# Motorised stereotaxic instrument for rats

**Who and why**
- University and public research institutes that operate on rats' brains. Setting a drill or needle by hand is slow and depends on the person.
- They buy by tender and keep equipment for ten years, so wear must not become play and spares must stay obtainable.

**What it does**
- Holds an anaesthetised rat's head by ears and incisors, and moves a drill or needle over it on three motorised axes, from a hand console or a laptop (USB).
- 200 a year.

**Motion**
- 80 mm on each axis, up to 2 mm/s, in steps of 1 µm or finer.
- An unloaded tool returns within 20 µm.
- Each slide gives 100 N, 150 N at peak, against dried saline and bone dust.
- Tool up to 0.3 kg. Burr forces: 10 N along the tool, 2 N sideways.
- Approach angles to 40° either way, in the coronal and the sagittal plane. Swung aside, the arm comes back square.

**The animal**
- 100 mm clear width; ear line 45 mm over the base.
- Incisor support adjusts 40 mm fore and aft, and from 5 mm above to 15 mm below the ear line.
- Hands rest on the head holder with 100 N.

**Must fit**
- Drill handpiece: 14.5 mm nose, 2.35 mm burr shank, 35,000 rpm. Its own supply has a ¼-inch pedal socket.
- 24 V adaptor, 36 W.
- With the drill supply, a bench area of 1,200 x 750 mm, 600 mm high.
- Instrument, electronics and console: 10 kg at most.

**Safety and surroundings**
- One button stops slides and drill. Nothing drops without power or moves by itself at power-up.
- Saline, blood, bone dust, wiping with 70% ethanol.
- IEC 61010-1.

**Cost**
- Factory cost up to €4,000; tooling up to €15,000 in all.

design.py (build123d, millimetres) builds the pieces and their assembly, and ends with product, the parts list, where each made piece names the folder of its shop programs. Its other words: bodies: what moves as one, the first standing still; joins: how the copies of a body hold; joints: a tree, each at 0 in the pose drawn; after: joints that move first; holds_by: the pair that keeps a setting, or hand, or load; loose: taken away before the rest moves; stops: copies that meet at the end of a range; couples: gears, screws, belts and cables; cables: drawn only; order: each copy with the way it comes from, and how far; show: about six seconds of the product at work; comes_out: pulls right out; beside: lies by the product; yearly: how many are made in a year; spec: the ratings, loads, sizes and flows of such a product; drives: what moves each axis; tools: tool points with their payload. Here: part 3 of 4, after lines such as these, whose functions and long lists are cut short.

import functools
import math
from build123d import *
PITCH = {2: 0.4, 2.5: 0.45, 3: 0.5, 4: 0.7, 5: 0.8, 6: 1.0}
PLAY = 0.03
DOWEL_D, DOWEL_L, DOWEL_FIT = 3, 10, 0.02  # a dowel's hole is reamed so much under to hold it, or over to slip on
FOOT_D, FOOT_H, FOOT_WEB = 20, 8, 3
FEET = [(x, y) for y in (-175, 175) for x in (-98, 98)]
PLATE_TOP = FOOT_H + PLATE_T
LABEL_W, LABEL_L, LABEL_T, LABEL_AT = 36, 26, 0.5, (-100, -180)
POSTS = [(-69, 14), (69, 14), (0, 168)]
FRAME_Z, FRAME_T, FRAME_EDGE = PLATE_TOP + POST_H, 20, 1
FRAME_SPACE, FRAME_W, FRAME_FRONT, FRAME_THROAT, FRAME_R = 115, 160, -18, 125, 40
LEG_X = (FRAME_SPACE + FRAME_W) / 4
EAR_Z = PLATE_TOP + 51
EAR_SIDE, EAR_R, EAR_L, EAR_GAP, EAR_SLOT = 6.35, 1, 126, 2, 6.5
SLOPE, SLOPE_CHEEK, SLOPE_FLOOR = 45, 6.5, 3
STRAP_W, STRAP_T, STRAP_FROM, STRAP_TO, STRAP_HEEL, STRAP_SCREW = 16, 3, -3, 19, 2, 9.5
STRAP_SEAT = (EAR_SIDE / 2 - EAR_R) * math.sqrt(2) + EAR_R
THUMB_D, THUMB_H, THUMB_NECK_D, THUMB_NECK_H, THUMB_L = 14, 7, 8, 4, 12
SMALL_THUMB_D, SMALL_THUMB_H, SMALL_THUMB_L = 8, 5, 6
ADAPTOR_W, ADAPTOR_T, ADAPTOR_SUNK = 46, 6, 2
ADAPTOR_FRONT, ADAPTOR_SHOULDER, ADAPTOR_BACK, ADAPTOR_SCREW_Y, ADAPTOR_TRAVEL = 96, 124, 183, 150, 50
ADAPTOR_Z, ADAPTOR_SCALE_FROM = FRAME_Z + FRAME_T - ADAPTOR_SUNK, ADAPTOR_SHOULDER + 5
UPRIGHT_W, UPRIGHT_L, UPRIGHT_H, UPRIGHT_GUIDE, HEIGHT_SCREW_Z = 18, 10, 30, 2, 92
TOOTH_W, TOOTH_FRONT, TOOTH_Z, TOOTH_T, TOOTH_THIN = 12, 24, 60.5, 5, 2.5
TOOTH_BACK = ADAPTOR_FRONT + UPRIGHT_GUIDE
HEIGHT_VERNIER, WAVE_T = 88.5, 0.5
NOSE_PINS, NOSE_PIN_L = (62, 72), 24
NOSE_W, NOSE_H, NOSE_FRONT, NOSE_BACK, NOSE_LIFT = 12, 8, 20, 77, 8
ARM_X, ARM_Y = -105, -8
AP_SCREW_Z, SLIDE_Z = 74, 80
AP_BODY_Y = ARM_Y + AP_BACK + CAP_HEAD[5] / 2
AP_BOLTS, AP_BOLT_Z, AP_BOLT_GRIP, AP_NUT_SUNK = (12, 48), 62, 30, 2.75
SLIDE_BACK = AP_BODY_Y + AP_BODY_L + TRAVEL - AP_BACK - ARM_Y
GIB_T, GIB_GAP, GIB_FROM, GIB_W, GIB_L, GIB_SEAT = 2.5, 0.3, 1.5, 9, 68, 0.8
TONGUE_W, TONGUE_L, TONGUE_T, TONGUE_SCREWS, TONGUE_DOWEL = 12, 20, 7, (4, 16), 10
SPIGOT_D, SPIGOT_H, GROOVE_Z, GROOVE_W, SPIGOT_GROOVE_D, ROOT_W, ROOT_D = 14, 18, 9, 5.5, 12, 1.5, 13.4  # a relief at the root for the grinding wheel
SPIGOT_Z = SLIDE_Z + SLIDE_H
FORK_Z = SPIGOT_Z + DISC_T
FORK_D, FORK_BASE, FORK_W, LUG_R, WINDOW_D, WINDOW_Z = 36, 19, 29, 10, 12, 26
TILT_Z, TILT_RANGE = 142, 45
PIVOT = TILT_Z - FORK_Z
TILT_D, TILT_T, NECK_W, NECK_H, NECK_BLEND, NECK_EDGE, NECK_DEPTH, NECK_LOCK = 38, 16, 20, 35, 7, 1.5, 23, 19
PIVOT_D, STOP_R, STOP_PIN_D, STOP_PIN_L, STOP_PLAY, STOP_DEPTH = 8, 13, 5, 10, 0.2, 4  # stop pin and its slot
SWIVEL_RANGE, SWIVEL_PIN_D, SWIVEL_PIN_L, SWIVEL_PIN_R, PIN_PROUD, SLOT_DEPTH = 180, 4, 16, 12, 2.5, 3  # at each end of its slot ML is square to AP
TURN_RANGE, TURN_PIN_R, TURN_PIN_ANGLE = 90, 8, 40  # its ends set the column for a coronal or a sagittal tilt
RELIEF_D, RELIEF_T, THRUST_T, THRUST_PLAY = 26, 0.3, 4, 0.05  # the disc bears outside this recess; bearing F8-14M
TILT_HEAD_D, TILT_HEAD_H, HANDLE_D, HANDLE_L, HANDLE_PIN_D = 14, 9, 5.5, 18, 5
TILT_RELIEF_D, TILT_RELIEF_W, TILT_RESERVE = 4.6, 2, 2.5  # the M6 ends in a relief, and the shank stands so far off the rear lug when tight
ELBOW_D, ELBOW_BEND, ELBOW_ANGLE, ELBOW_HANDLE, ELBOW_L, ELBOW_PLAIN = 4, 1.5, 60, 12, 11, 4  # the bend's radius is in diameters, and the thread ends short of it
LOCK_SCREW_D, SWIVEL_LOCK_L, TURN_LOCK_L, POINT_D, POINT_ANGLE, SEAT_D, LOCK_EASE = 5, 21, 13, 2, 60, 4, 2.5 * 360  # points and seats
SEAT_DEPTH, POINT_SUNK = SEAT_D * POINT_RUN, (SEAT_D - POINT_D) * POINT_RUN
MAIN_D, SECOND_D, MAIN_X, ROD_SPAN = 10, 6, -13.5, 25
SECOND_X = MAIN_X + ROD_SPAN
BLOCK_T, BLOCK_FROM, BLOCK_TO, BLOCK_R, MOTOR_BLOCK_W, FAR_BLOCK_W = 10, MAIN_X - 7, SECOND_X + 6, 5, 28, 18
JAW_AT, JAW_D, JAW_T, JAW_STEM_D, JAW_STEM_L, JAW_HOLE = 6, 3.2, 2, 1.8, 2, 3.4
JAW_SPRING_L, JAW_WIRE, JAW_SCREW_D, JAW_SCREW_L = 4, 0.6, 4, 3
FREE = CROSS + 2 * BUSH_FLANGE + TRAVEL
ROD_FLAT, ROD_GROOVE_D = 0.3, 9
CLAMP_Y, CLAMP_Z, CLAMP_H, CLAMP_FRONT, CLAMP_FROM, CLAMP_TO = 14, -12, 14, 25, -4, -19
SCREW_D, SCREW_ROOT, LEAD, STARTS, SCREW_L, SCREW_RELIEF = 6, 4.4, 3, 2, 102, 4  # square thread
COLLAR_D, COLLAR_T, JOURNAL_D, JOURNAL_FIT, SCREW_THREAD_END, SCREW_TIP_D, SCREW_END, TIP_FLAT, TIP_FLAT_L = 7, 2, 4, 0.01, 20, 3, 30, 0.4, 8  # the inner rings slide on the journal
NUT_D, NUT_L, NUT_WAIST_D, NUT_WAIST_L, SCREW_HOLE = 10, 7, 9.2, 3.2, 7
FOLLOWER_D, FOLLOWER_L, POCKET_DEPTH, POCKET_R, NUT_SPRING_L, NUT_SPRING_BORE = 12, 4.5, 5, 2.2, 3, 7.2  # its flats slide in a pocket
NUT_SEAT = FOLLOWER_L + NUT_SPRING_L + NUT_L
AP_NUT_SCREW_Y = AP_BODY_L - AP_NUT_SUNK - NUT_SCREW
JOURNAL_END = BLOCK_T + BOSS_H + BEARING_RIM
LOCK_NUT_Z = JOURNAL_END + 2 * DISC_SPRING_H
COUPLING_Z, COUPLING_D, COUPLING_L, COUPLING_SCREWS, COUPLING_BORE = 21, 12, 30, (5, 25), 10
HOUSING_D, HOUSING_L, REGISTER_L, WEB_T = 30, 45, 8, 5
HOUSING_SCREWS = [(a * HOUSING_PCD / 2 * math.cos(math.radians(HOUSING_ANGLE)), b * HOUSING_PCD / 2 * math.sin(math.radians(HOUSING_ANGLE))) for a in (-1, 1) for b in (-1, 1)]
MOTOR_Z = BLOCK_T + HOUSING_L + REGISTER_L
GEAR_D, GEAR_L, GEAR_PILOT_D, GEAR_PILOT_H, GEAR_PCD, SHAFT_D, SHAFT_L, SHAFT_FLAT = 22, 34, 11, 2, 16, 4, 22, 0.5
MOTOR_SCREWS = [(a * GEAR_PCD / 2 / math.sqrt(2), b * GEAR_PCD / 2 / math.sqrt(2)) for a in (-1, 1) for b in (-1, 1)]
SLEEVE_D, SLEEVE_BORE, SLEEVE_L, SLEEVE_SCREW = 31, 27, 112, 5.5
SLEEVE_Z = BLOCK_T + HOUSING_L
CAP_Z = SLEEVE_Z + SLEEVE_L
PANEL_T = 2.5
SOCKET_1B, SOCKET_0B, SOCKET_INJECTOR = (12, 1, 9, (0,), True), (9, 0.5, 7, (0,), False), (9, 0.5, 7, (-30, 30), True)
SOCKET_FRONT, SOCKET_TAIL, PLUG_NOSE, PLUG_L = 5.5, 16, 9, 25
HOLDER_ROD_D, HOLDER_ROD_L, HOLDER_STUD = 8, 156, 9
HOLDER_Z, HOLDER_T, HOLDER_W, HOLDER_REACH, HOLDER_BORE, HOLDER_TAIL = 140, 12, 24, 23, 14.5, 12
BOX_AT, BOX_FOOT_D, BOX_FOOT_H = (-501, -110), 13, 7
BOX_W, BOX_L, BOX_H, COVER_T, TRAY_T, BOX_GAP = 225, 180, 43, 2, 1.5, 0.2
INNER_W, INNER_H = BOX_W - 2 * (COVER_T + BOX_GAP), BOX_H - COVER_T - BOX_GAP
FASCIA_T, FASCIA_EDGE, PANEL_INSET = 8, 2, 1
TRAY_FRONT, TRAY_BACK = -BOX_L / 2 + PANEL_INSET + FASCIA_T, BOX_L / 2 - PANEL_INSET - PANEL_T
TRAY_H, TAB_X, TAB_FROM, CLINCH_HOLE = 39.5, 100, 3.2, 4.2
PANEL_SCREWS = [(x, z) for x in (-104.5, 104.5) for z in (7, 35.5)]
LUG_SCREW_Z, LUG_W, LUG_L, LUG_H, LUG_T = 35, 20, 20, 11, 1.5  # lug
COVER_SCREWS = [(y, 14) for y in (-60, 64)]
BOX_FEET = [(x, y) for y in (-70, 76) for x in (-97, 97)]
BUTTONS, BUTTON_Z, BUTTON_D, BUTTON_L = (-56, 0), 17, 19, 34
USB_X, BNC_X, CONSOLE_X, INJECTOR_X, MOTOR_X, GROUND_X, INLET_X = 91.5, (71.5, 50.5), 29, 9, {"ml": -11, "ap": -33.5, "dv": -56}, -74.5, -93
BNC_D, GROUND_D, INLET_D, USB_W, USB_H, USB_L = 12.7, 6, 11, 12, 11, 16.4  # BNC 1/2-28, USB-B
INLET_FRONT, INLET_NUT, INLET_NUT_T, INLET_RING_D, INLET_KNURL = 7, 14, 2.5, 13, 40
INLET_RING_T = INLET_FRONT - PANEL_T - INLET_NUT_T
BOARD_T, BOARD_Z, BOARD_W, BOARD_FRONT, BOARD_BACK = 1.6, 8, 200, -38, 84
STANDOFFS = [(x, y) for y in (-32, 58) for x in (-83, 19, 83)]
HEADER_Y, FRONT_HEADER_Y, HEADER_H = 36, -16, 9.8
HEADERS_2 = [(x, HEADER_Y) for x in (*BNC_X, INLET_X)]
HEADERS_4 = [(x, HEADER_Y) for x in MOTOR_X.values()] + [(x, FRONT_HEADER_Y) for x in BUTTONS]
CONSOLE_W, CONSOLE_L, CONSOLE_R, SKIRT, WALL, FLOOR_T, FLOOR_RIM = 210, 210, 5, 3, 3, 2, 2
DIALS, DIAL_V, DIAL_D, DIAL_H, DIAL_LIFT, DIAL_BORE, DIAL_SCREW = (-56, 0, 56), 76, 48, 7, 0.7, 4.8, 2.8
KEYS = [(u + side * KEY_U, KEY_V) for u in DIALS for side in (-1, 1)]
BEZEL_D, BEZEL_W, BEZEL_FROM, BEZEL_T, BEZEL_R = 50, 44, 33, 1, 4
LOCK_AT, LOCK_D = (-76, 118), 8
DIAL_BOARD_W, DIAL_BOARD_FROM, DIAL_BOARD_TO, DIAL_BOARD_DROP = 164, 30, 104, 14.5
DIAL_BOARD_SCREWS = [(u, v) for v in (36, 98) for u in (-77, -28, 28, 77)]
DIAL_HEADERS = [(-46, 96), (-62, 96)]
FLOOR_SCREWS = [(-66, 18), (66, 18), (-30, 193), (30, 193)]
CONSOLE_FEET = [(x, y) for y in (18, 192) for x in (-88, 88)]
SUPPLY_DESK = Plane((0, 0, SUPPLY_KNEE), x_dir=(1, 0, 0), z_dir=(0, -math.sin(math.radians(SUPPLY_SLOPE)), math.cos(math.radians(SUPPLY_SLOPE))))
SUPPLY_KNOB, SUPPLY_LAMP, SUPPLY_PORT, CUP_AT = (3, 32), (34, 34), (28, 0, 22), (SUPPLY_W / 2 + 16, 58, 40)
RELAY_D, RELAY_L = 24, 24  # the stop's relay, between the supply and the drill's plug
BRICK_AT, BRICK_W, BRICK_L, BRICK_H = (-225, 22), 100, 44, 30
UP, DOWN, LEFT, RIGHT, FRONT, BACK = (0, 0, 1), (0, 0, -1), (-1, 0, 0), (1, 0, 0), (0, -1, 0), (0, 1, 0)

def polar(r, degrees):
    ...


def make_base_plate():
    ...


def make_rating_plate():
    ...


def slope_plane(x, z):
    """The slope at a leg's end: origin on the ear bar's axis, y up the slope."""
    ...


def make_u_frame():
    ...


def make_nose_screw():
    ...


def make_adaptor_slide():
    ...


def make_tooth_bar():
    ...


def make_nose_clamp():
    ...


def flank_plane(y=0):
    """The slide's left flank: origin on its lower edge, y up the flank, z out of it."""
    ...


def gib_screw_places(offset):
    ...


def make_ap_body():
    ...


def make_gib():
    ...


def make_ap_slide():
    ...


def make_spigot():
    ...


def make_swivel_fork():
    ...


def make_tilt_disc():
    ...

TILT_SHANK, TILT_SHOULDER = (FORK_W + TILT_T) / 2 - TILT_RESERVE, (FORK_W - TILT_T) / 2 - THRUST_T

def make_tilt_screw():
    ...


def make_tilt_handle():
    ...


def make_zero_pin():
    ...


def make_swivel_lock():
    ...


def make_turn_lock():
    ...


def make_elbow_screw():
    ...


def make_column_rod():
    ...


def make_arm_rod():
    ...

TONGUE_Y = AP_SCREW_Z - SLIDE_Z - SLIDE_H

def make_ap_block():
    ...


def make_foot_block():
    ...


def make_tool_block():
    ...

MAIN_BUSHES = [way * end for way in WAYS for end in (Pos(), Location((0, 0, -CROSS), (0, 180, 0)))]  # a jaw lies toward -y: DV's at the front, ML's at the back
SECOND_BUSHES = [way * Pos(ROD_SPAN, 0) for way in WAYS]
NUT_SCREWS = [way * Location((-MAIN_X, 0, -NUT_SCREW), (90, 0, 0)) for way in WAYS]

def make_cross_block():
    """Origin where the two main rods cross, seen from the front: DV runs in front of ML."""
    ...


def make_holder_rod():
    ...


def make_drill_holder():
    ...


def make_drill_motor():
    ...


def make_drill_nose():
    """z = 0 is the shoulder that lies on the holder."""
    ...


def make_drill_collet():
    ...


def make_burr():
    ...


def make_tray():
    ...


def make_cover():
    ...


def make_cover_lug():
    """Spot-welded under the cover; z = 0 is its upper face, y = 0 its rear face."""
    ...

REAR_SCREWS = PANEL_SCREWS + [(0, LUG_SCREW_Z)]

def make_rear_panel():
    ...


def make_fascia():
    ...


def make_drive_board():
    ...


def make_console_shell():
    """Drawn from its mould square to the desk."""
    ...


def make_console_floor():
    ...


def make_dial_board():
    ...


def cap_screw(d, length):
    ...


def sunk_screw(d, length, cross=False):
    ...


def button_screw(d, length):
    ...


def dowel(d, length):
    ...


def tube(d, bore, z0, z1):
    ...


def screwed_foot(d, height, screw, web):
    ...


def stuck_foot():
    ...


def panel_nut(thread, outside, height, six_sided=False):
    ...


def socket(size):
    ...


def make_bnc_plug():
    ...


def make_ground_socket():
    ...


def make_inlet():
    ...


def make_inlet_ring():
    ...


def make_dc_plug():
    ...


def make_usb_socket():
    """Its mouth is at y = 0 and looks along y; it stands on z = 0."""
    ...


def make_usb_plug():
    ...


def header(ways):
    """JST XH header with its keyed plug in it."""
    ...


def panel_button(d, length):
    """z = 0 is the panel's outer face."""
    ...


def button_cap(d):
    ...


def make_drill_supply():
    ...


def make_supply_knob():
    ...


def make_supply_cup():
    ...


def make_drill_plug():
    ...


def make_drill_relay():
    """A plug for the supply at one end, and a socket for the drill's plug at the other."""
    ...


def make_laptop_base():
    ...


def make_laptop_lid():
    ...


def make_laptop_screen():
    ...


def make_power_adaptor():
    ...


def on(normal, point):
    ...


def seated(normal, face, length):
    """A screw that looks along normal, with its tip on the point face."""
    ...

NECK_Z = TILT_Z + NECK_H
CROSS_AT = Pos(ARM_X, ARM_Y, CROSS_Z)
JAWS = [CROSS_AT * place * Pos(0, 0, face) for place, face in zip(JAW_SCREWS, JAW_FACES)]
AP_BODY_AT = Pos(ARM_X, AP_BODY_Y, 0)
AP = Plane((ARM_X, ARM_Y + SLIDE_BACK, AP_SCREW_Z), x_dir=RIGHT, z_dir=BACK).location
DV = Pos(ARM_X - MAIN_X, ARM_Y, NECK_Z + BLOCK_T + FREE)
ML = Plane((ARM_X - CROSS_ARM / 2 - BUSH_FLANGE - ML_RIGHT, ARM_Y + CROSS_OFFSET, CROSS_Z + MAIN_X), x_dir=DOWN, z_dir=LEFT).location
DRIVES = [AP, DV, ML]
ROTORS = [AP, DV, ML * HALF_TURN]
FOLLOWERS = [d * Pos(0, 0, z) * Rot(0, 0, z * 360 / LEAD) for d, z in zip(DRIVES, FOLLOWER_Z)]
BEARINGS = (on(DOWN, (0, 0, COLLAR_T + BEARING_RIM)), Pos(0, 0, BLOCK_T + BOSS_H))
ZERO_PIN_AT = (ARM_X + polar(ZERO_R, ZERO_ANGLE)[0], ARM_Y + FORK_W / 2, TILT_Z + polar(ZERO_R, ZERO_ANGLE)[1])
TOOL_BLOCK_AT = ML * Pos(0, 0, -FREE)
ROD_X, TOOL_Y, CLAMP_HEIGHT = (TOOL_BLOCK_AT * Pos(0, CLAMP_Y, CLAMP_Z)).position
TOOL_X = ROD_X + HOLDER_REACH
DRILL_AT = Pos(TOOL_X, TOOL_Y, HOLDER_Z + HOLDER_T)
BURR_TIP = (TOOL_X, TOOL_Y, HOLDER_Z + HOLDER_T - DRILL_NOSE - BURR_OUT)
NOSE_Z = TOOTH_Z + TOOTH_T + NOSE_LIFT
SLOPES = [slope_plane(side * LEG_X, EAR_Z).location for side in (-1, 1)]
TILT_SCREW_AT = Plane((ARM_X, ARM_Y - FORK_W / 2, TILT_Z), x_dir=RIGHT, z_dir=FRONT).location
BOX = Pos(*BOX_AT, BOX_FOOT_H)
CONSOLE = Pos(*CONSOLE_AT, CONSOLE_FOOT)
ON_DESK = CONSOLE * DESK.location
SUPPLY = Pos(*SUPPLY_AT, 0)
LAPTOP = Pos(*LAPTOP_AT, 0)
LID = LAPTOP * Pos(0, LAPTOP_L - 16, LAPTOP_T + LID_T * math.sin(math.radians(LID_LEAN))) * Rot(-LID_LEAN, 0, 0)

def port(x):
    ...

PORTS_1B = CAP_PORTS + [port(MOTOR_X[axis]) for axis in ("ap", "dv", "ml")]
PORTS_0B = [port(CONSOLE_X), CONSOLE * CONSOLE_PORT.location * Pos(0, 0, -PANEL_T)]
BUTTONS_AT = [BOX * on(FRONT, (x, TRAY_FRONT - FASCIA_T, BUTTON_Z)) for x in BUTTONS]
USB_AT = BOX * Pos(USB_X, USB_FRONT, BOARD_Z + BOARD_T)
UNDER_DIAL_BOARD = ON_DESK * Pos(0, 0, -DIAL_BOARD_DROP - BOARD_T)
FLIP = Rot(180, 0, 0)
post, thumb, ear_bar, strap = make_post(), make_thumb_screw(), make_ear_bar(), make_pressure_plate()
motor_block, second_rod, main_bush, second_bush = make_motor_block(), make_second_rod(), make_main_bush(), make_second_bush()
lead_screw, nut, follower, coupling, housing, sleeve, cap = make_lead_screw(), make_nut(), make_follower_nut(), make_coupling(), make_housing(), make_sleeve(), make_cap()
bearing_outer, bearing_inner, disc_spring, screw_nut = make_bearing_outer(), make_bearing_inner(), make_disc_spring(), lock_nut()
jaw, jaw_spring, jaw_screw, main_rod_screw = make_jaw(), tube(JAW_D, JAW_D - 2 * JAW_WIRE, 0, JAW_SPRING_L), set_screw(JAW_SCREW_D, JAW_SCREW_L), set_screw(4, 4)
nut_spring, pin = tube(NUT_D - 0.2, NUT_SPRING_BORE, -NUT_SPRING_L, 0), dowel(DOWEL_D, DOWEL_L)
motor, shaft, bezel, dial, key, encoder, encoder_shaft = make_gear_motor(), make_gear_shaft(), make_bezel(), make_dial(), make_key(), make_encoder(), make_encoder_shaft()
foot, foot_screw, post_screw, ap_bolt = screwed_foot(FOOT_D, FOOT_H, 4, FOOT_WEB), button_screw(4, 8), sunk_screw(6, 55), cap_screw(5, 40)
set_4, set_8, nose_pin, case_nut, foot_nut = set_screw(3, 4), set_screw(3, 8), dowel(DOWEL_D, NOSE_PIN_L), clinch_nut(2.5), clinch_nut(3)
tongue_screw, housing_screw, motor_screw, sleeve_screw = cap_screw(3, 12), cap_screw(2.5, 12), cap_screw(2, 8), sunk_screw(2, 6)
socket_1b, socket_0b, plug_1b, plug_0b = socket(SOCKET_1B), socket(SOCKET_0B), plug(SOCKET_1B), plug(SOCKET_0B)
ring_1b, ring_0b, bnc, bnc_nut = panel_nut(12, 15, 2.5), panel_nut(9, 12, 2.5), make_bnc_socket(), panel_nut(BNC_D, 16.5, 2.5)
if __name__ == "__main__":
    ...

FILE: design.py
    box_foot, m3_screw, fascia_screw, case_screw = screwed_foot(BOX_FOOT_D, BOX_FOOT_H, 3, FOOT_WEB), button_screw(3, 6), button_screw(2.5, 6), sunk_screw(2.5, 6, cross=True)
    standoff, insert, pad, header_2, header_4, header_5 = tube(CLINCH_HOLE, 3, 0, BOARD_Z), tube(4, 3, -5, 0), stuck_foot(), header(2), header(4), header(5)
    button, button_nut, lens = panel_button(BUTTON_D, BUTTON_L), panel_nut(BUTTON_D, 22, 3, True), button_cap(BUTTON_D)
    main_faces, second_face = {-1: MAIN_D / 2 - ROD_FLAT, 1: MAIN_D / 2 - PLAY / 2}, SECOND_D / 2 - PLAY / 2
    rod_ends = [(d, side, z) for d, side in ((DV, -1), (ML, 1)) for z in (BLOCK_T / 2, -FREE - BLOCK_T / 2)]
    assembly = Compound(children=[
        Pos(0, 0, FOOT_H) * make_base_plate(),  # Base plate-1
        Pos(*LABEL_AT, PLATE_TOP) * make_rating_plate(),  # Rating plate-1
        *[Pos(*p, FOOT_H) * foot for p in FEET],  # Foot
        *[on(DOWN, (*p, FOOT_H - FOOT_WEB)) * foot_screw for p in FEET],  # Foot screw
        *[Pos(*p, PLATE_TOP) * post for p in POSTS],  # Post
        *[on(DOWN, (*p, FOOT_H)) * post_screw for p in POSTS],  # Post screw
        Pos(0, 0, FRAME_Z) * make_u_frame(),  # U-frame-1
        *[Pos(side * EAR_GAP, 0, EAR_Z) * Rot(0, 0, 90 - side * 90) * ear_bar for side in (-1, 1)],  # Ear bar
        *[place * Pos(0, 0, STRAP_SEAT) * strap for place in SLOPES],  # Pressure plate
        *[place * Pos(0, -STRAP_SCREW, STRAP_SEAT + STRAP_T) * thumb for place in SLOPES],  # Thumb screw
        Pos(0, ADAPTOR_SCREW_Y, ADAPTOR_Z + ADAPTOR_T) * thumb,  # Thumb screw-3
        on(FRONT, (0, TOOTH_BACK - TOOTH_T - WAVE_T, HEIGHT_SCREW_Z)) * thumb,  # Thumb screw-4
        TOOL_BLOCK_AT * seated(BACK, (0, CLAMP_Y + HOLDER_ROD_D / 2 - PLAY / 2, CLAMP_Z), THUMB_L) * thumb,  # Thumb screw-5
        on(FRONT, (0, TOOTH_BACK - TOOTH_T, HEIGHT_SCREW_Z)) * tube(9, 4.3, 0, WAVE_T),  # Wave washer-1
        Pos(0, 0, ADAPTOR_Z) * make_adaptor_slide(),  # Adaptor slide-1
        Pos(0, 0, TOOTH_Z) * make_tooth_bar(),  # Tooth bar-1
        *[Pos(0, y, TOOTH_Z) * nose_pin for y in NOSE_PINS],  # Nose pin
        Pos(0, 0, NOSE_Z) * make_nose_clamp(),  # Nose clamp-1
        seated(RIGHT, (DOWEL_D / 2, NOSE_PINS[0], NOSE_Z + NOSE_H / 2), SMALL_THUMB_L) * make_nose_screw(),  # Nose screw-1
        AP_BODY_AT * make_ap_body(),  # AP body-1
        *[on(LEFT, (-FRAME_W / 2 - AP_BOLT_GRIP, AP_BODY_Y + y, AP_BOLT_Z)) * ap_bolt for y in AP_BOLTS],  # AP bolt
        AP_BODY_AT * gib_screw_places(0)[1] * make_gib(),  # Gib-1
        *[AP_BODY_AT * place * set_8 for place in gib_screw_places(GIB_T - GIB_SEAT + 8)],  # Gib screw
        Pos(ARM_X, ARM_Y, SLIDE_Z) * make_ap_slide(),  # AP slide-1
        AP * make_ap_block(),  # AP block-1
        *[AP * on(FRONT, (0, TONGUE_Y - TONGUE_T, -z)) * tongue_screw for z in TONGUE_SCREWS],  # Tongue screw
        Pos(ARM_X, ARM_Y, SPIGOT_Z) * make_spigot(),  # Spigot-1
        on(DOWN, (ARM_X, ARM_Y, SLIDE_Z)) * cap_screw(5, 20),  # Spigot screw-1
        Pos(ARM_X, ARM_Y + SLIDE_BACK - TONGUE_DOWEL, SPIGOT_Z - DOWEL_L / 2) * pin,  # Dowel-1
        Pos(ARM_X, ARM_Y, NECK_Z + PIN_PROUD - DOWEL_L) * Pos(*polar(TURN_PIN_R, TURN_PIN_ANGLE)) * pin,  # Dowel-2
        Pos(ARM_X, ARM_Y + SWIVEL_PIN_R, FORK_Z + PIN_PROUD - SWIVEL_PIN_L) * dowel(SWIVEL_PIN_D, SWIVEL_PIN_L),  # Swivel pin-1
        on(FRONT, (ARM_X, ARM_Y + FORK_W / 2, TILT_Z - STOP_R)) * dowel(STOP_PIN_D, STOP_PIN_L),  # Stop pin-1
        Pos(ARM_X, ARM_Y, FORK_Z) * make_swivel_fork(),  # Swivel fork-1
        Pos(ARM_X + SPIGOT_GROOVE_D / 2 - POINT_SUNK, ARM_Y, FORK_Z + GROOVE_Z) * make_swivel_lock(),  # Swivel lock-1
        Pos(ARM_X, ARM_Y, TILT_Z) * make_tilt_disc(),  # Tilt disc-1
        TILT_SCREW_AT * make_tilt_screw(),  # Tilt screw-1
        TILT_SCREW_AT * tube(TILT_HEAD_D, PIVOT_D, -TILT_SHOULDER - THRUST_T, -TILT_SHOULDER),  # Tilt bearing-1
        on(BACK, ZERO_PIN_AT) * make_zero_pin(),  # Zero pin-1
        TILT_SCREW_AT * on(FRONT, (0, -TILT_HEAD_D / 2, TILT_HEAD_H / 2 - 0.5)) * make_tilt_handle(),  # Tilt handle-1
        Pos(ARM_X + ROD_GROOVE_D / 2 - POINT_SUNK, ARM_Y, TILT_Z + NECK_LOCK) * FLIP * make_turn_lock(),  # Turn lock-1
        Pos(TOOL_X + HOLDER_BORE / 2 - PLAY / 2, TOOL_Y, HOLDER_Z + HOLDER_T / 2) * Rot(120, 0, 0) * make_elbow_screw(),  # Elbow screw-1
        DV * Pos(MAIN_X, 0, BLOCK_T) * make_column_rod(),  # Column rod-1
        ML * Pos(MAIN_X, 0, BLOCK_T) * Rot(0, 0, -90) * make_arm_rod(),  # Arm rod-1
        *[d * Pos(SECOND_X, 0, BLOCK_T) * second_rod for d in (DV, ML)],  # Second rod
        *[d * motor_block for d in (DV, ML)],  # Motor block
        DV * Pos(0, 0, -FREE) * make_foot_block(),  # Foot block-1
        TOOL_BLOCK_AT * make_tool_block(),  # Tool block-1
        *[d * seated((0, side, 0), (MAIN_X, side * main_faces[side], z), 4) * main_rod_screw for d, side, z in rod_ends],  # Main rod screw
        *[d * seated((0, side, 0), (SECOND_X, side * second_face, z), 4) * set_4 for d, side, z in rod_ends],  # Rod screw
        CROSS_AT * make_cross_block(),  # Cross block-1
        *[CROSS_AT * place * main_bush for place in MAIN_BUSHES],  # Main bush
        *[CROSS_AT * place * second_bush for place in SECOND_BUSHES],  # Second bush
        *[place * jaw for place in JAWS],  # Jaw
        *[place * Pos(0, 0, JAW_T) * jaw_spring for place in JAWS],  # Jaw spring
        *[place * Pos(0, 0, JAW_T + JAW_SPRING_L + JAW_SCREW_L) * jaw_screw for place in JAWS],  # Jaw screw
        *[place * follower for place in FOLLOWERS],  # Follower nut
        *[place * Pos(0, 0, -FOLLOWER_L) * nut_spring for place in FOLLOWERS],  # Nut spring
        *[place * Pos(0, 0, NUT_L - NUT_SEAT) * nut for place in FOLLOWERS],  # Nut
        AP_BODY_AT * seated(DOWN, (0, AP_NUT_SCREW_Y, AP_SCREW_Z - NUT_WAIST_D / 2), 4) * set_4,  # Nut screw-1
        *[CROSS_AT * place * seated(UP, (0, 0, NUT_WAIST_D / 2), 4) * set_4 for place in NUT_SCREWS],  # Nut screw
        *[r * lead_screw for r in ROTORS],  # Lead screw
        *[d * place * bearing_outer for d in DRIVES for place in BEARINGS],  # Bearing outer
        *[d * place * bearing_inner for d in DRIVES for place in BEARINGS],  # Bearing inner
        *[r * place * disc_spring for r in ROTORS for place in (Pos(0, 0, JOURNAL_END), Pos(0, 0, LOCK_NUT_Z) * FLIP)],  # Disc spring
        *[r * Pos(0, 0, LOCK_NUT_Z) * screw_nut for r in ROTORS],  # Bearing nut
        *[r * Pos(0, 0, COUPLING_Z) * coupling for r in ROTORS],  # Coupling
        *[r * seated(FRONT, (0, -y, COUPLING_Z + z), 4) * set_4 for r in ROTORS for y, z in zip((SCREW_TIP_D / 2 - TIP_FLAT, SHAFT_D / 2 - SHAFT_FLAT), COUPLING_SCREWS)],  # Coupling screw
        *[d * Pos(0, 0, BLOCK_T) * housing for d in DRIVES],  # Housing
        *[d * on(DOWN, (*p, 3)) * housing_screw for d in DRIVES for p in HOUSING_SCREWS],  # Housing screw
        *[d * Pos(0, 0, MOTOR_Z) * motor for d in DRIVES],  # Gear motor
        *[r * Pos(0, 0, MOTOR_Z) * shaft for r in ROTORS],  # Gear shaft
        *[d * on(DOWN, (*p, MOTOR_Z - WEB_T)) * motor_screw for d in DRIVES for p in MOTOR_SCREWS],  # Motor screw
        *[d * Pos(0, 0, SLEEVE_Z) * sleeve for d in DRIVES],  # Sleeve
        *[d * Pos(0, 0, CAP_Z) * cap for d in DRIVES],  # Cap
        *[d * on((side, 0, 0), (side * SLEEVE_D / 2, 0, z)) * sleeve_screw for d in DRIVES for z in (SLEEVE_Z + SLEEVE_SCREW, CAP_Z - SLEEVE_SCREW) for side in (-1, 1)],  # Sleeve screw
        *[place * socket_1b for place in PORTS_1B],  # Motor socket
        *[place * Pos(0, 0, PANEL_T) * ring_1b for place in PORTS_1B],  # Motor socket nut
        *[place * plug_1b for place in PORTS_1B],  # Motor plug
        Pos(ROD_X, TOOL_Y, HOLDER_Z + HOLDER_T) * make_holder_rod(),  # Holder rod-1
        Pos(TOOL_X, TOOL_Y, HOLDER_Z) * make_drill_holder(),  # Drill holder-1
        DRILL_AT * make_drill_motor(),  # Drill motor-1

        DRILL_AT * make_drill_nose(),  # Drill nose-1
        DRILL_AT * make_drill_collet(),  # Drill collet-1
        Pos(*BURR_TIP) * make_burr(),  # Burr-1
        BOX * make_tray(),  # Tray-1
        BOX * make_cover(),  # Cover-1
        BOX * Pos(0, TRAY_BACK, BOX_H - COVER_T) * make_cover_lug(),  # Cover lug-1
        BOX * Pos(0, TRAY_BACK, 0) * make_rear_panel(),  # Rear panel-1
        BOX * Pos(0, TRAY_FRONT, 0) * make_fascia(),  # Fascia-1
        *[BOX * on(FRONT, (x, TRAY_BACK - TRAY_T, z)) * case_nut for x, z in PANEL_SCREWS],  # Case nut
        *[BOX * on(FRONT, (x, TRAY_BACK - LUG_T, z)) * case_nut for x, z in REAR_SCREWS[4:]],  # Case nut
        *[BOX * on((-side, 0, 0), (side * (INNER_W / 2 - TRAY_T), *p)) * case_nut for side in (-1, 1) for p in COVER_SCREWS],  # Case nut
        *[BOX * Pos(*p, TRAY_T) * foot_nut for p in BOX_FEET],  # Box foot nut
        *[BOX * on(BACK, (x, TRAY_BACK + PANEL_T, z)) * case_screw for x, z in REAR_SCREWS],  # Case screw
        *[BOX * on((side, 0, 0), (side * BOX_W / 2, *p)) * case_screw for side in (-1, 1) for p in COVER_SCREWS],  # Case screw
        *[BOX * on(BACK, (x, TRAY_FRONT + TRAY_T, z)) * fascia_screw for x, z in PANEL_SCREWS],  # Fascia screw
        *[BOX * Pos(*p, 0) * box_foot for p in BOX_FEET],  # Box foot
        *[BOX * on(DOWN, (*p, -FOOT_WEB)) * m3_screw for p in BOX_FEET],  # Box foot screw
        *[BOX * Pos(*p, 0) * standoff for p in STANDOFFS],  # Standoff
        BOX * Pos(0, 0, BOARD_Z) * make_drive_board(),  # Drive board-1
        *[BOX * Pos(*p, BOARD_Z + BOARD_T) * m3_screw for p in STANDOFFS],  # Board screw
        *[BOX * Pos(*p, BOARD_Z + BOARD_T) * header_2 for p in HEADERS_2],  # Two-way header
        BOX * Pos(GROUND_X, HEADER_Y, BOARD_Z + BOARD_T) * header(3),  # Three-way header-1
        *[BOX * Pos(*p, BOARD_Z + BOARD_T) * header_4 for p in HEADERS_4],  # Four-way header
        BOX * Pos(CONSOLE_X, HEADER_Y, BOARD_Z + BOARD_T) * header_5,  # Five-way header-1
        BOX * Pos(INJECTOR_X, HEADER_Y, BOARD_Z + BOARD_T) * header(6),  # Six-way header-1
        USB_AT * make_usb_socket(),  # USB socket-1
        USB_AT * make_usb_plug(),  # USB plug-1
        *[place * socket_0b for place in PORTS_0B],  # Signal socket
        *[place * Pos(0, 0, PANEL_T) * ring_0b for place in (*PORTS_0B, port(INJECTOR_X))],  # Signal socket nut
        *[place * plug_0b for place in PORTS_0B],  # Console plug
        port(INJECTOR_X) * socket(SOCKET_INJECTOR),  # Injector socket-1
        *[port(x) * bnc for x in BNC_X],  # BNC socket
        *[port(x) * Pos(0, 0, PANEL_T) * bnc_nut for x in BNC_X],  # BNC nut
        port(BNC_X[1]) * make_bnc_plug(),  # BNC plug-1
        port(GROUND_X) * make_ground_socket(),  # Ground socket-1
        port(GROUND_X) * FLIP * panel_nut(GROUND_D, 8, 2.5, True),  # Ground socket nut-1
        port(INLET_X) * make_inlet(),  # Inlet-1
        port(INLET_X) * Pos(0, 0, PANEL_T) * panel_nut(INLET_D, INLET_NUT, INLET_NUT_T, True),  # Inlet nut-1
        port(INLET_X) * Pos(0, 0, PANEL_T + INLET_NUT_T) * make_inlet_ring(),  # Inlet ring-1
        port(INLET_X) * make_dc_plug(),  # DC plug-1
        BUTTONS_AT[0] * button,  # Power button-1
        BUTTONS_AT[0] * lens,  # Power lens-1
        BUTTONS_AT[1] * button,  # Stop button-1
        BUTTONS_AT[1] * lens,  # Stop cap-1
        *[place * Pos(0, 0, -FASCIA_T) * FLIP * button_nut for place in BUTTONS_AT],  # Button nut
        CONSOLE * make_console_shell(),  # Console shell-1
        CONSOLE * make_console_floor(),  # Console floor-1
        *[CONSOLE * on(DOWN, (*p, FLOOR_T)) * insert for p in FLOOR_SCREWS],  # Insert
        *[ON_DESK * on(DOWN, (*p, -DIAL_BOARD_DROP)) * insert for p in DIAL_BOARD_SCREWS],  # Insert
        *[CONSOLE * on(DOWN, (*p, 0)) * m3_screw for p in FLOOR_SCREWS],  # Floor screw
        *[CONSOLE * Pos(*p, 0) * pad for p in CONSOLE_FEET],  # Console foot
        UNDER_DIAL_BOARD * make_dial_board(),  # Dial board-1
        *[UNDER_DIAL_BOARD * on(DOWN, (*p, 0)) * m3_screw for p in DIAL_BOARD_SCREWS],  # Dial board screw
        UNDER_DIAL_BOARD * Pos(*DIAL_HEADERS[0], 0) * FLIP * header_5,  # Five-way header-2
        UNDER_DIAL_BOARD * Pos(*DIAL_HEADERS[1], 0) * FLIP * header_4,  # Four-way header-6
        *[ON_DESK * Pos(u, DIAL_V, -DIAL_BOARD_DROP) * encoder for u in DIALS],  # Encoder
        *[ON_DESK * Pos(u, DIAL_V, -DIAL_BOARD_DROP) * encoder_shaft for u in DIALS],  # Encoder shaft
        *[ON_DESK * Pos(*p, -DIAL_BOARD_DROP) * key for p in KEYS],  # Key
        *[ON_DESK * Pos(u, DIAL_V, -BEZEL_T) * bezel for u in DIALS],  # Bezel
        *[ON_DESK * Pos(u, DIAL_V, DIAL_LIFT) * dial for u in DIALS],  # Dial
        *[ON_DESK * seated(BACK, (u, DIAL_V + 1.5, DIAL_LIFT + DIAL_SCREW), 8) * set_8 for u in DIALS],  # Dial screw
        ON_DESK * Pos(*LOCK_AT) * panel_button(LOCK_D, 20),  # Lock switch-1
        ON_DESK * Pos(*LOCK_AT) * button_cap(LOCK_D),  # Lock cap-1
        ON_DESK * Pos(*LOCK_AT, -WALL) * FLIP * panel_nut(LOCK_D, 10, 2, True),  # Lock nut-1
        SUPPLY * make_drill_supply(),  # Drill supply-1
        SUPPLY * SUPPLY_DESK.location * Pos(*SUPPLY_KNOB) * make_supply_knob(),  # Supply knob-1
        SUPPLY * Pos(*CUP_AT) * make_supply_cup(),  # Supply cup-1
        SUPPLY * on(FRONT, SUPPLY_PORT) * Pos(0, 0, RELAY_L) * make_drill_plug(),  # Drill plug-1
        SUPPLY * on(FRONT, SUPPLY_PORT) * make_drill_relay(),  # Drill relay-1
        LAPTOP * make_laptop_base(),  # Laptop-1
        LID * make_laptop_lid(),  # Laptop lid-1
        LID * make_laptop_screen(),  # Laptop screen-1
        Pos(*BRICK_AT, 0) * make_power_adaptor(),  # Power adaptor-1
    ])


# ---- The product
def copies(name, first, last=None):
    return [f"{name}-{k}" for k in range(first, (last or first) + 1)]


def share(name, k, count):
    """The copies of a piece that belong to drive k."""
    return copies(name, (k - 1) * count + 1, k * count)


def spot(place, *point):
    return [round(v, 3) for v in (place * Pos(*point)).position]


def toward(place, way):
    return [round(v, 6) for v in (place * Pos(*way)).position - place.position]


def thread(male, d, start, end, pitch=None):
    return {"male": male, "d": d, "pitch": pitch or PITCH[d], "from": list(start), "to": list(end)}


def along_z(male, d, z0, z1, pitch=None):
    return [thread(male, d, (0, 0, z0), (0, 0, z1), pitch)]


def made(name, material, finish, *threads):
    folder = name.lower().replace(" ", "_").replace("-", "_")
    return {name: {"folder": folder, "material": material, "finish": finish, **({"threads": list(threads)} if threads else {})}}


def bought(name, what, finish=None, grams=None, **more):
    finish = STEEL if what.startswith("ISO") else finish
    return {name: {"bought": what, **({"finish": finish} if finish else {}), **({"grams": grams} if grams else {}), **more}}


ALU, SHEET, STAINLESS, HARD_STAINLESS, BRONZE = "aluminium 6061-T6", "aluminium 5052-H32", "stainless steel 303", "stainless steel 420", "phosphor bronze"
SATIN, STEEL, SILVER, WHITE, BLACK = "aluminium", "stainless steel", "#c6c7cc paint", "#f1f1f4 paint", "black plastic"
GEAR_MOTOR = "geared stepper motor NEMA 8, 1.8 deg, 30 mN m at 0.6 A, with planetary gearbox 22 mm, 22.5:1"
HANDPIECE = "micro drill handpiece, DC motor 30 V 1 A, 35000 rpm, twist-lock collet 2.35"
DRILL_SUPPLY = "micro drill supply 0 to 30 V 1 A with speed knob, handpiece cup and pedal socket"
BEARING = "flanged ball bearing F624ZZ, 4 x 13 x 5"
ENCODER = "rotary encoder EC11, 20 detents, 6 mm flatted shaft"
POWER_BUTTON, STOP_BUTTON, LOCK_SWITCH = "latching push switch 19 mm, 36 V 5 A, green lamp", "latching stop switch 19 mm, two poles, normally closed, 36 V 5 A", "latching push switch 8 mm with lamp, 12 V 1 A"
EAR_HOLES = [slope_plane(side * LEG_X, EAR_Z - FRAME_Z).from_local_coords for side in (-1, 1)]
pieces = {
    **made("Base plate", ALU, WHITE), **made("Rating plate", "stainless steel 304", "stainless steel"), **made("Post", ALU, SATIN),
    **made("U-frame", ALU, SATIN, thread(False, 4, (0, ADAPTOR_SCREW_Y, FRAME_T - ADAPTOR_SUNK), (0, ADAPTOR_SCREW_Y, FRAME_T - ADAPTOR_SUNK - 8)),
           *[thread(False, 4, at((0, -STRAP_SCREW, SLOPE_FLOOR)), at((0, -STRAP_SCREW, SLOPE_FLOOR - 9.5))) for at in EAR_HOLES]),
    **made("Ear bar", STAINLESS, STEEL), **made("Pressure plate", STAINLESS, STEEL),
    **made("Thumb screw", STAINLESS, STEEL, *along_z(True, 4, -1.5, -THUMB_L)), **made("Nose screw", STAINLESS, STEEL, *along_z(True, 3, -1, -SMALL_THUMB_L)),
    **made("Adaptor slide", ALU, SATIN, thread(False, 4, (0, TOOTH_BACK, HEIGHT_SCREW_Z - ADAPTOR_Z), (0, ADAPTOR_FRONT + UPRIGHT_L, HEIGHT_SCREW_Z - ADAPTOR_Z))),
    **made("Tooth bar", STAINLESS, STEEL),
    **made("Nose clamp", STAINLESS, STEEL, thread(False, 3, (NOSE_W / 2, NOSE_PINS[0], NOSE_H / 2), (DOWEL_D / 2, NOSE_PINS[0], NOSE_H / 2))),
    **made("AP body", ALU, SATIN), **made("Gib", "brass C360", "brass"), **made("AP slide", STAINLESS, STEEL), **made("AP block", ALU, SATIN), **made("Spigot", HARD_STAINLESS, STEEL),
    **made("Swivel fork", STAINLESS, STEEL, thread(False, LOCK_SCREW_D, (FORK_D / 2, 0, GROOVE_Z), (SPIGOT_D / 2, 0, GROOVE_Z)), thread(False, 6, (0, TILT_T / 2, PIVOT), (0, FORK_W / 2, PIVOT))),
    **made("Swivel lock", "stainless steel 304", STEEL, thread(True, LOCK_SCREW_D, (0, 0, 0), (SWIVEL_LOCK_L - ELBOW_PLAIN, 0, 0))),
    **made("Turn lock", "stainless steel 304", STEEL, thread(True, LOCK_SCREW_D, (0, 0, 0), (TURN_LOCK_L - ELBOW_PLAIN, 0, 0))),
    **made("Elbow screw", "stainless steel 304", STEEL, thread(True, ELBOW_D, (0, 0, 0), (ELBOW_L - ELBOW_PLAIN, 0, 0))),
    **made("Tilt disc", STAINLESS, STEEL, thread(False, LOCK_SCREW_D, (NECK_W / 2, 0, NECK_LOCK), (MAIN_D / 2, 0, NECK_LOCK))),
    **made("Tilt screw", STAINLESS, STEEL, *along_z(True, 6, -TILT_SHANK - TILT_RELIEF_W, -FORK_W)), **made("Tilt handle", STAINLESS, STEEL), **made("Zero pin", STAINLESS, STEEL),
    **made("Column rod", HARD_STAINLESS, STEEL), **made("Arm rod", HARD_STAINLESS, STEEL), **made("Second rod", HARD_STAINLESS, STEEL),
    **made("Motor block", ALU, SATIN), **made("Foot block", ALU, SATIN), **made("Cross block", ALU, SATIN),
    **made("Tool block", ALU, SATIN, thread(False, 4, (0, CLAMP_FRONT, CLAMP_Z), (0, CLAMP_Y + HOLDER_ROD_D / 2, CLAMP_Z))),
    **made("Main bush", BRONZE, "bronze"), **made("Second bush", BRONZE, "bronze"), **made("Nut", BRONZE, "bronze"), **made("Follower nut", BRONZE, "bronze"),
    **made("Lead screw", STAINLESS, STEEL, *along_z(True, 4, JOURNAL_END, SCREW_THREAD_END)), **made("Jaw", "acetal (POM)", "white plastic"),
    **made("Housing", ALU, SATIN), **made("Sleeve", ALU, SATIN), **made("Cap", ALU, "#1b1b1d paint"),
    **made("Holder rod", STAINLESS, STEEL, *along_z(True, 5, -2, -HOLDER_STUD)),
    **made("Drill holder", ALU, SATIN, thread(False, 5, (-HOLDER_REACH, 0, HOLDER_T - 2), (-HOLDER_REACH, 0, 0)), thread(False, 4, (HOLDER_W / 2, 0, HOLDER_T / 2), (HOLDER_BORE / 2, 0, HOLDER_T / 2))),
    **made("Tray", "galvanised steel DX51D", "zinc steel"), **made("Cover", SHEET, SILVER), **made("Cover lug", SHEET, SILVER), **made("Rear panel", SHEET, SILVER), **made("Fascia", ALU, SATIN),
    **made("Drive board", "FR4", "green"), **made("Dial board", "FR4", "green"),
    **made("Console shell", "ABS", "#f1f1f4 plastic"), **made("Console floor", SHEET, SATIN), **made("Bezel", SHEET, SATIN), **made("Dial", ALU, "#1b1b1d paint"),
    **bought("Foot", "rubber foot 20 x 8 for an M4 screw", "black rubber", 3, material="rubber"), **bought("Foot screw", "ISO7380 M4x8"), **bought("Post screw", "ISO10642 M6x55"),
    **bought("Nose pin", "ISO2338 3x24"), **bought("Dowel", "ISO2338 3x10"), **bought("Stop pin", "ISO2338 5x10"), **bought("AP bolt", "ISO4762 M5x40"), **bought("Gib screw", "ISO4026 M3x8"),
    **bought("Tongue screw", "ISO4762 M3x12"), **bought("Spigot screw", "ISO4762 M5x20"), **bought("Rod screw", "ISO4026 M3x4"), **bought("Nut screw", "ISO4026 M3x4"),
    **bought("Coupling screw", "ISO4026 M3x4"), **bought("Housing screw", "ISO4762 M2.5x12"), **bought("Motor screw", "ISO4762 M2x8"), **bought("Sleeve screw", "ISO10642 M2x6"),
    **bought("Swivel pin", "ISO2338 4x16"), **bought("Main rod screw", "ISO4026 M4x4"), **bought("Jaw screw", "ISO4026 M4x3"), **bought("Bearing nut", "ISO10511 M4"), **bought("Wave washer", "DIN137 M4", STEEL),
    **bought("Tilt bearing", "thrust ball bearing F8-14M, 8 x 14 x 4", "steel", 2.5), **bought("Bearing outer", BEARING, "steel", 2.7), **bought("Bearing inner", BEARING, "steel", 0.7),
    **bought("Disc spring", "disc spring DIN 2093 B 8, 8 x 4.2 x 0.3, free height 0.55, 50 N at 0.49", "steel", 0.09),
    **bought("Jaw spring", "stainless compression spring 0.6 x 3.2, free length 5, 21 N at 4", STEEL, 0.09),
    **bought("Nut spring", "stainless wave spring for a 10 bore, free length 5.5, 35 N at 3", STEEL, 0.2),
    **bought("Coupling", "stainless beam coupling 12 x 30, bores 3 and 4, 0.3 N m", STEEL, 21,
             threads=[thread(False, 3, (0, -COUPLING_D / 2, z), (0, -SHAFT_D / 2, z)) for z in COUPLING_SCREWS]),
    **bought("Gear motor", GEAR_MOTOR, "blackened steel", 135, threads=[thread(False, 2, (*p, 0), (*p, 4.5)) for p in MOTOR_SCREWS]), **bought("Gear shaft", GEAR_MOTOR, "steel", 2.8),
    **bought("Motor socket", "push-pull panel socket 1B, 7 pins, 7 A, keyed", "chrome", 9, threads=along_z(True, 12, 0, SOCKET_FRONT, 1)),
    **bought("Motor socket nut", "ring nut M12x1", "chrome", 1, threads=along_z(False, 12, 0, 2.5, 1)),
    **bought("Motor plug", "push-pull cable plug 1B, 7 pins, 7 A, keyed", "chrome", 14),
    **bought("Signal socket", "push-pull panel socket 0B, 6 pins, 2.5 A, one key", "chrome", 5, threads=along_z(True, 9, 0, SOCKET_FRONT, 0.5)),
    **bought("Injector socket", "push-pull panel socket 0B, 7 pins, 2.5 A, two keys 60 deg apart", "chrome", 5, threads=along_z(True, 9, 0, SOCKET_FRONT, 0.5)),
    **bought("Signal socket nut", "ring nut M9x0.5", "chrome", 1, threads=along_z(False, 9, 0, 2.5, 0.5)),
    **bought("Console plug", "push-pull cable plug 0B, 6 pins, 2.5 A, one key", "chrome", 8),
    **bought("BNC socket", "BNC bulkhead socket 50 ohm", "chrome", 10, threads=along_z(True, BNC_D, 0, 7, 0.907)),
    **bought("BNC nut", "ring nut 1/2-28", "chrome", 2, threads=along_z(False, BNC_D, 0, 2.5, 0.907)),
    **bought("BNC plug", "BNC cable plug 50 ohm", "chrome", 12), **bought("Drill relay", "handpiece cord adaptor with relay 30 V DC 5 A, closed at 5 V 40 mA", BLACK, 20),
    **bought("Ground socket", "bare 4 mm earth socket", "chrome", 3, threads=along_z(True, GROUND_D, PANEL_T, -12, 0.75)),
    **bought("Ground socket nut", "panel nut M6x0.75", "chrome", 0.5, threads=along_z(False, GROUND_D, 0, 2.5, 0.75)),
    **bought("Inlet", "DC panel socket 5.5 x 2.1, 30 V 5 A", "chrome", 7, threads=along_z(True, INLET_D, 0, INLET_FRONT, 0.75)),
    **bought("Inlet nut", "panel nut M11x0.75", "chrome", 1, threads=along_z(False, INLET_D, 0, INLET_NUT_T, 0.75)),
    **bought("Inlet ring", "knurled ring nut M11x0.75", "chrome", 0.5, threads=along_z(False, INLET_D, 0, INLET_RING_T, 0.75)),
    **bought("DC plug", "DC plug 5.5 x 2.1", BLACK, 5), **bought("USB socket", "USB-B board socket", "steel", 3), **bought("USB plug", "USB-B cable plug", BLACK, 8),
    **bought("Two-way header", "JST XH header with keyed plug, 2 ways, 3 A", "white plastic", 0.5), **bought("Four-way header", "JST XH header with keyed plug, 4 ways, 3 A", "white plastic", 0.8),
    **bought("Three-way header", "JST XH header with keyed plug, 3 ways, 3 A", "white plastic", 0.6), **bought("Five-way header", "JST XH header with keyed plug, 5 ways, 3 A", "white plastic", 1),
    **bought("Six-way header", "JST XH header with keyed plug, 6 ways, 3 A", "white plastic", 1.2),
    **bought("Power button", POWER_BUTTON, STEEL, 16, threads=along_z(True, BUTTON_D, 0, -BUTTON_L / 2, 1)), **bought("Power lens", POWER_BUTTON, "#3fd6b0 plastic", 1),
    **bought("Stop button", STOP_BUTTON, STEEL, 16, threads=along_z(True, BUTTON_D, 0, -BUTTON_L / 2, 1)), **bought("Stop cap", STOP_BUTTON, STEEL, 1),
    **bought("Button nut", "panel nut M19x1", "chrome", 3, threads=along_z(False, BUTTON_D, 0, 3, 1)),
    **bought("Lock switch", LOCK_SWITCH, STEEL, 3, threads=along_z(True, LOCK_D, 0, -10, 0.75)), **bought("Lock cap", LOCK_SWITCH, "grey plastic", 0.3),
    **bought("Lock nut", "panel nut M8x0.75", "chrome", 0.5, threads=along_z(False, LOCK_D, 0, 2, 0.75)),
    **bought("Case screw", "ISO7046 M2.5x6", grams=0.25, threads=along_z(True, 2.5, -1.6, -6)), **bought("Case nut", "CLINCH M2.5"), **bought("Box foot nut", "CLINCH M3"),
    **bought("Fascia screw", "ISO7380 M2.5x6"), **bought("Standoff", "STANDOFF M3x8"), **bought("Insert", "INSERT M3x5"),
    **bought("Box foot", "rubber foot 13 x 7 for an M3 screw", "black rubber", 1, material="rubber"), **bought("Console foot", "FOOT 12x3"),
    **{name: {"bought": "ISO7380 M3x6", "finish": STEEL} for name in ("Box foot screw", "Board screw", "Floor screw", "Dial board screw")}, **bought("Dial screw", "ISO4026 M3x8"),
    **bought("Encoder", ENCODER, "zinc steel", 3), **bought("Encoder shaft", ENCODER, "aluminium", 1), **bought("Key", "tactile key switch 6 x 6 with oval cap", "white plastic", 1),
    **bought("Drill motor", HANDPIECE, BLACK, 150), **bought("Drill nose", HANDPIECE, STEEL, 40), **bought("Drill collet", HANDPIECE, STEEL, 1.8), **bought("Burr", "round carbide burr 1.4, shank 2.35", STEEL, 1),
    **bought("Drill supply", DRILL_SUPPLY, "white plastic", 1050), **bought("Supply knob", DRILL_SUPPLY, "white plastic", 8), **bought("Supply cup", DRILL_SUPPLY, "#a9a9ae plastic", 10),
    **bought("Drill plug", "handpiece cord plug, 3 pins, keyed", BLACK, 12),
    **bought("Laptop", "laptop computer", BLACK, 1800), **bought("Laptop lid", "laptop computer", BLACK, 400), **bought("Laptop screen", "laptop computer", "#86abd3 plastic", 300),
    **bought("Power adaptor", "power adaptor 24 V 1.5 A", BLACK, 170),
}


def stator(k):
    """What a drive's end block carries."""
    single = [f"{name}-{k}" for name in ("Housing", "Gear motor", "Sleeve", "Cap", "Motor socket", "Motor socket nut", "Motor plug")]
    return single + share("Bearing outer", k, 2) + [c for name in ("Housing screw", "Motor screw", "Sleeve screw") for c in share(name, k, 4)]


def rotor(k):
    return [f"{name}-{k}" for name in ("Lead screw", "Coupling", "Gear shaft", "Bearing nut")] + [c for name in ("Coupling screw", "Bearing inner", "Disc spring") for c in share(name, k, 2)]


def put(what, way=None, travel=60, **more):
    return {"put": [what] if isinstance(what, str) else what, **({"from": list(way), "travel": travel} if way else {}), **more}


def group(name, *steps):
    return {"group": name, "steps": list(steps)}


def drive_steps(k, end_block):
    place = DRIVES[k - 1]
    out, back, window = toward(place, UP), toward(place, DOWN), toward(ROTORS[k - 1], FRONT)
    bearing = lambda n: [f"Bearing outer-{n}", f"Bearing inner-{n}"]
    sleeve_screws = lambda first: [put(c, toward(place, side), 20) for c, side in zip(share("Sleeve screw", k, 4)[first:], (LEFT, RIGHT))]
    return [
        group(f"motor {k}", put(f"Housing-{k}"), put([f"Gear motor-{k}", f"Gear shaft-{k}"], out), put(share("Motor screw", k, 4), back, 70)),
        group(f"cap {k}", put(f"Cap-{k}"), put(f"Motor socket-{k}", back), put(f"Motor socket nut-{k}", out)),
        group(f"drive {k}", put(end_block), put(bearing(2 * k - 1), back), put(f"Lead screw-{k}", back), put(bearing(2 * k), out),
              *[put(c, out) for c in share("Disc spring", k, 2)], put(f"Bearing nut-{k}", out), put(f"Coupling-{k}", out),
              put(f"Coupling screw-{2 * k - 1}", window, 30), put(f"@motor {k}", out), put(share("Housing screw", k, 4), back, 125), put(f"Coupling screw-{2 * k}", window, 30),
              put(f"Sleeve-{k}", out, 110), *sleeve_screws(0), put(f"@cap {k}", out), *sleeve_screws(2))]


def nuts(k, screw_from):
    out = toward(DRIVES[k - 1], UP)
    return [put(f"Nut-{k}", out), put(f"Nut screw-{k}", screw_from), put(f"Nut spring-{k}", out), put(f"Follower nut-{k}", out)]


def jaws(way, *numbers):
    return [put([f"{name}-{k}" for k in numbers], way) for name in ("Jaw", "Jaw spring", "Jaw screw")]


def rod_screws(k):
    return put([f"Main rod screw-{k}", f"Rod screw-{k}"], FRONT)


def screwed_in(k):
    return put(f"@drive {k}", toward(DRIVES[k - 1], UP), 110, lead=LEAD, at=list(DRIVES[k - 1].position))


SLOPE_UP, GIB_OUT = toward(SLOPES[0], UP), toward(flank_plane().location, UP)
DESK_UP, DESK_DOWN, DESK_BACK = toward(ON_DESK, UP), toward(ON_DESK, DOWN), toward(ON_DESK, BACK)
DRILL, DRILL_SUPPLY_UNIT, LAPTOP_UNIT = ["Drill motor-1", "Drill nose-1", "Drill collet-1"], ["Drill supply-1", "Supply knob-1", "Supply cup-1"], ["Laptop-1", "Laptop lid-1", "Laptop screen-1"]
order = [
    put("Base plate-1"), put(copies("Foot", 1, 4), DOWN), put(copies("Foot screw", 1, 4), DOWN), put("Rating plate-1", UP),
    put(copies("Post", 1, 3), UP), put("U-frame-1", UP), put(copies("Post screw", 1, 3), DOWN, 70),
    put(copies("Ear bar", 1, 2), UP), put(copies("Pressure plate", 1, 2), SLOPE_UP), put(copies("Thumb screw", 1, 2), SLOPE_UP),
    group("adaptor", put("Tooth bar-1"), put(copies("Nose pin", 1, 2), UP), put("Adaptor slide-1", BACK), put("Wave washer-1", FRONT, 100), put("Thumb screw-4", FRONT, 100),
          put("Nose clamp-1", UP), put("Nose screw-1", RIGHT)),
    put("@adaptor", UP), put("Thumb screw-3", UP),
    *drive_steps(1, "AP block-1"), *drive_steps(2, "Motor block-1"), *drive_steps(3, "Motor block-2"),
    group("AP module", put("AP body-1"), *nuts(1, DOWN), screwed_in(1), put("AP slide-1", FRONT, 180), put("Gib-1", FRONT, 140), put(copies("Gib screw", 1, 3), GIB_OUT),
          put("Dowel-1", UP), put(copies("Tongue screw", 1, 2), UP), put("Swivel pin-1", UP), put("Spigot-1", UP), put("Spigot screw-1", DOWN)),
    put("@AP module", LEFT), put(copies("AP bolt", 1, 2), LEFT),
    group("tilt lock", put("Tilt screw-1"), put("Tilt handle-1", DOWN)),
    group("knuckle", put("Swivel fork-1"), put("Tilt disc-1", UP), put("Stop pin-1", BACK), put("Tilt bearing-1", FRONT), put("@tilt lock", FRONT), put("Zero pin-1", BACK), put("Dowel-2", UP)),
    put("@knuckle", UP), put("Swivel lock-1", RIGHT),
    group("arm", put("Cross block-1"), put(["Main bush-1", "Second bush-1"], UP), put("Main bush-2", DOWN), put(["Main bush-3", "Second bush-2"], LEFT), put("Main bush-4", RIGHT),
          *nuts(2, FRONT), *nuts(3, BACK), screwed_in(2), screwed_in(3),
          put(["Column rod-1", "Second rod-1"], DOWN, 170), rod_screws(1), put("Foot block-1", DOWN), rod_screws(2),
          put(["Arm rod-1", "Second rod-2"], RIGHT, 170), rod_screws(3), put("Tool block-1", RIGHT), rod_screws(4),
          *jaws(FRONT, 1, 2, 5), *jaws(BACK, 3, 4, 6),
          put("Holder rod-1", UP, 170), put("Thumb screw-5", FRONT), put("Drill holder-1", DOWN)),
    put("@arm", UP), put("Turn lock-1", RIGHT, 25),
    group("drill", put(DRILL), put("Burr-1", DOWN)), put("@drill", UP, 220), put("Elbow screw-1", RIGHT),
    group("front", put("Fascia-1"), put(["Power button-1", "Power lens-1"], FRONT), put(["Stop button-1", "Stop cap-1"], FRONT), put(copies("Button nut", 1, 2), BACK)),
    group("rear", put("Rear panel-1"), put([*copies("Motor socket", 4, 6), "Signal socket-1", "Injector socket-1", *copies("BNC socket", 1, 2), "Inlet-1"], FRONT),
          put([*copies("Motor socket nut", 4, 6), "Signal socket nut-1", "Signal socket nut-3", *copies("BNC nut", 1, 2), "Inlet nut-1", "Ground socket-1"], BACK), put("Inlet ring-1", BACK),
          put("Ground socket nut-1", FRONT)),
    group("drive board", put("Drive board-1"), put([*copies("Two-way header", 1, 3), "Three-way header-1", *copies("Four-way header", 1, 5), "Five-way header-1", "Six-way header-1", "USB socket-1"], UP)),
    group("lug", put("Cover lug-1"), put("Case nut-5", FRONT)), group("cover", put("Cover-1"), put("@lug", DOWN)),
    group("box", put("Tray-1"), put(copies("Standoff", 1, 6), DOWN), put(copies("Box foot nut", 1, 4), UP), put(copies("Case nut", 1, 4), FRONT, 15),
          put(copies("Case nut", 6, 7), RIGHT), put(copies("Case nut", 8, 9), LEFT), put(copies("Box foot", 1, 4), DOWN), put(copies("Box foot screw", 1, 4), DOWN),
          put("@front", FRONT), put(copies("Fascia screw", 1, 4), BACK, 15), put("@drive board", UP), put(copies("Board screw", 1, 6), UP), put("@rear", BACK), put(copies("Case screw", 1, 4), BACK),
          put("@cover", UP), put("Case screw-5", BACK), put(copies("Case screw", 6, 7), LEFT), put(copies("Case screw", 8, 9), RIGHT)),
    put("@box", UP),
    group("dial board", put("Dial board-1"), *[put([f"Encoder-{k}", f"Encoder shaft-{k}"], DESK_UP) for k in (1, 2, 3)], put(copies("Key", 1, 6), DESK_UP), put(["Five-way header-2", "Four-way header-6"], DESK_DOWN)),
    group("console", put("Console shell-1"), put(copies("Insert", 1, 4), DOWN), put(copies("Insert", 5, 12), DESK_DOWN), put(copies("Bezel", 1, 3), DESK_UP),
          put(["Lock switch-1", "Lock cap-1"], DESK_UP), put("Lock nut-1", DESK_DOWN), put("Signal socket-2", toward(PORTS_0B[1], DOWN), 25), put("Signal socket nut-2", toward(PORTS_0B[1], UP)),
          put("@dial board", DESK_DOWN, 80), put(copies("Dial board screw", 1, 8), DESK_DOWN), put(copies("Dial", 1, 3), DESK_UP), put(copies("Dial screw", 1, 3), DESK_BACK, 90),
          put("Console floor-1", DOWN), put(copies("Floor screw", 1, 4), DOWN), put(copies("Console foot", 1, 4), DOWN)),
    put("@console", UP, 80),
    put(DRILL_SUPPLY_UNIT, UP, 100), put("Drill relay-1", FRONT), put("Drill plug-1", FRONT), put(LAPTOP_UNIT, UP, 300),
    *[put(f"Motor plug-{k}", toward(DRIVES[k - 1], UP)) for k in (1, 2, 3)], put([*copies("Motor plug", 4, 6), "Console plug-1", "DC plug-1", "USB plug-1", "BNC plug-1"], BACK),
    put("Console plug-2", toward(PORTS_0B[1], UP)),
    put("Power adaptor-1", UP, 80),
]

LEAD_D, WIRE_D, PAIR_D, CORD_D, COIL_R, COIL_TURNS, COIL_SAG = 4, 2.4, 1.6, 3, 4.5, 24, 14
HANK_X, HANK_FRONT, HANK_L, HANK_R, HANK_PITCH, HANK_TURNS = -525, 116, 190, 12.5, 5, 2
PLUG_END = SOCKET_FRONT + PLUG_L


def cable(d, *through, finish="black rubber"):
    return {"d": d, "finish": finish, "through": [list(p) if isinstance(p[0], str) else ["frame", *p] for p in through]}


def leaving(place, z, body="frame"):
    return [body, spot(place, 0, 0, z), toward(place, UP)]


def entering(place, z, body="frame"):
    return [body, spot(place, 0, 0, z), toward(place, DOWN)]


def to_header(start, way, x, y):
    """Wires from a panel part's tail, over an arch, into a header on the drive board."""
    top = BOARD_Z + BOARD_T + HEADER_H
    return cable(WIRE_D, (spot(BOX, *start), (0, way, 0)), (spot(BOX, x, y - way * 9, top + 9), (0, way, 0)), (spot(BOX, x, y, top), DOWN), finish="grey plastic")
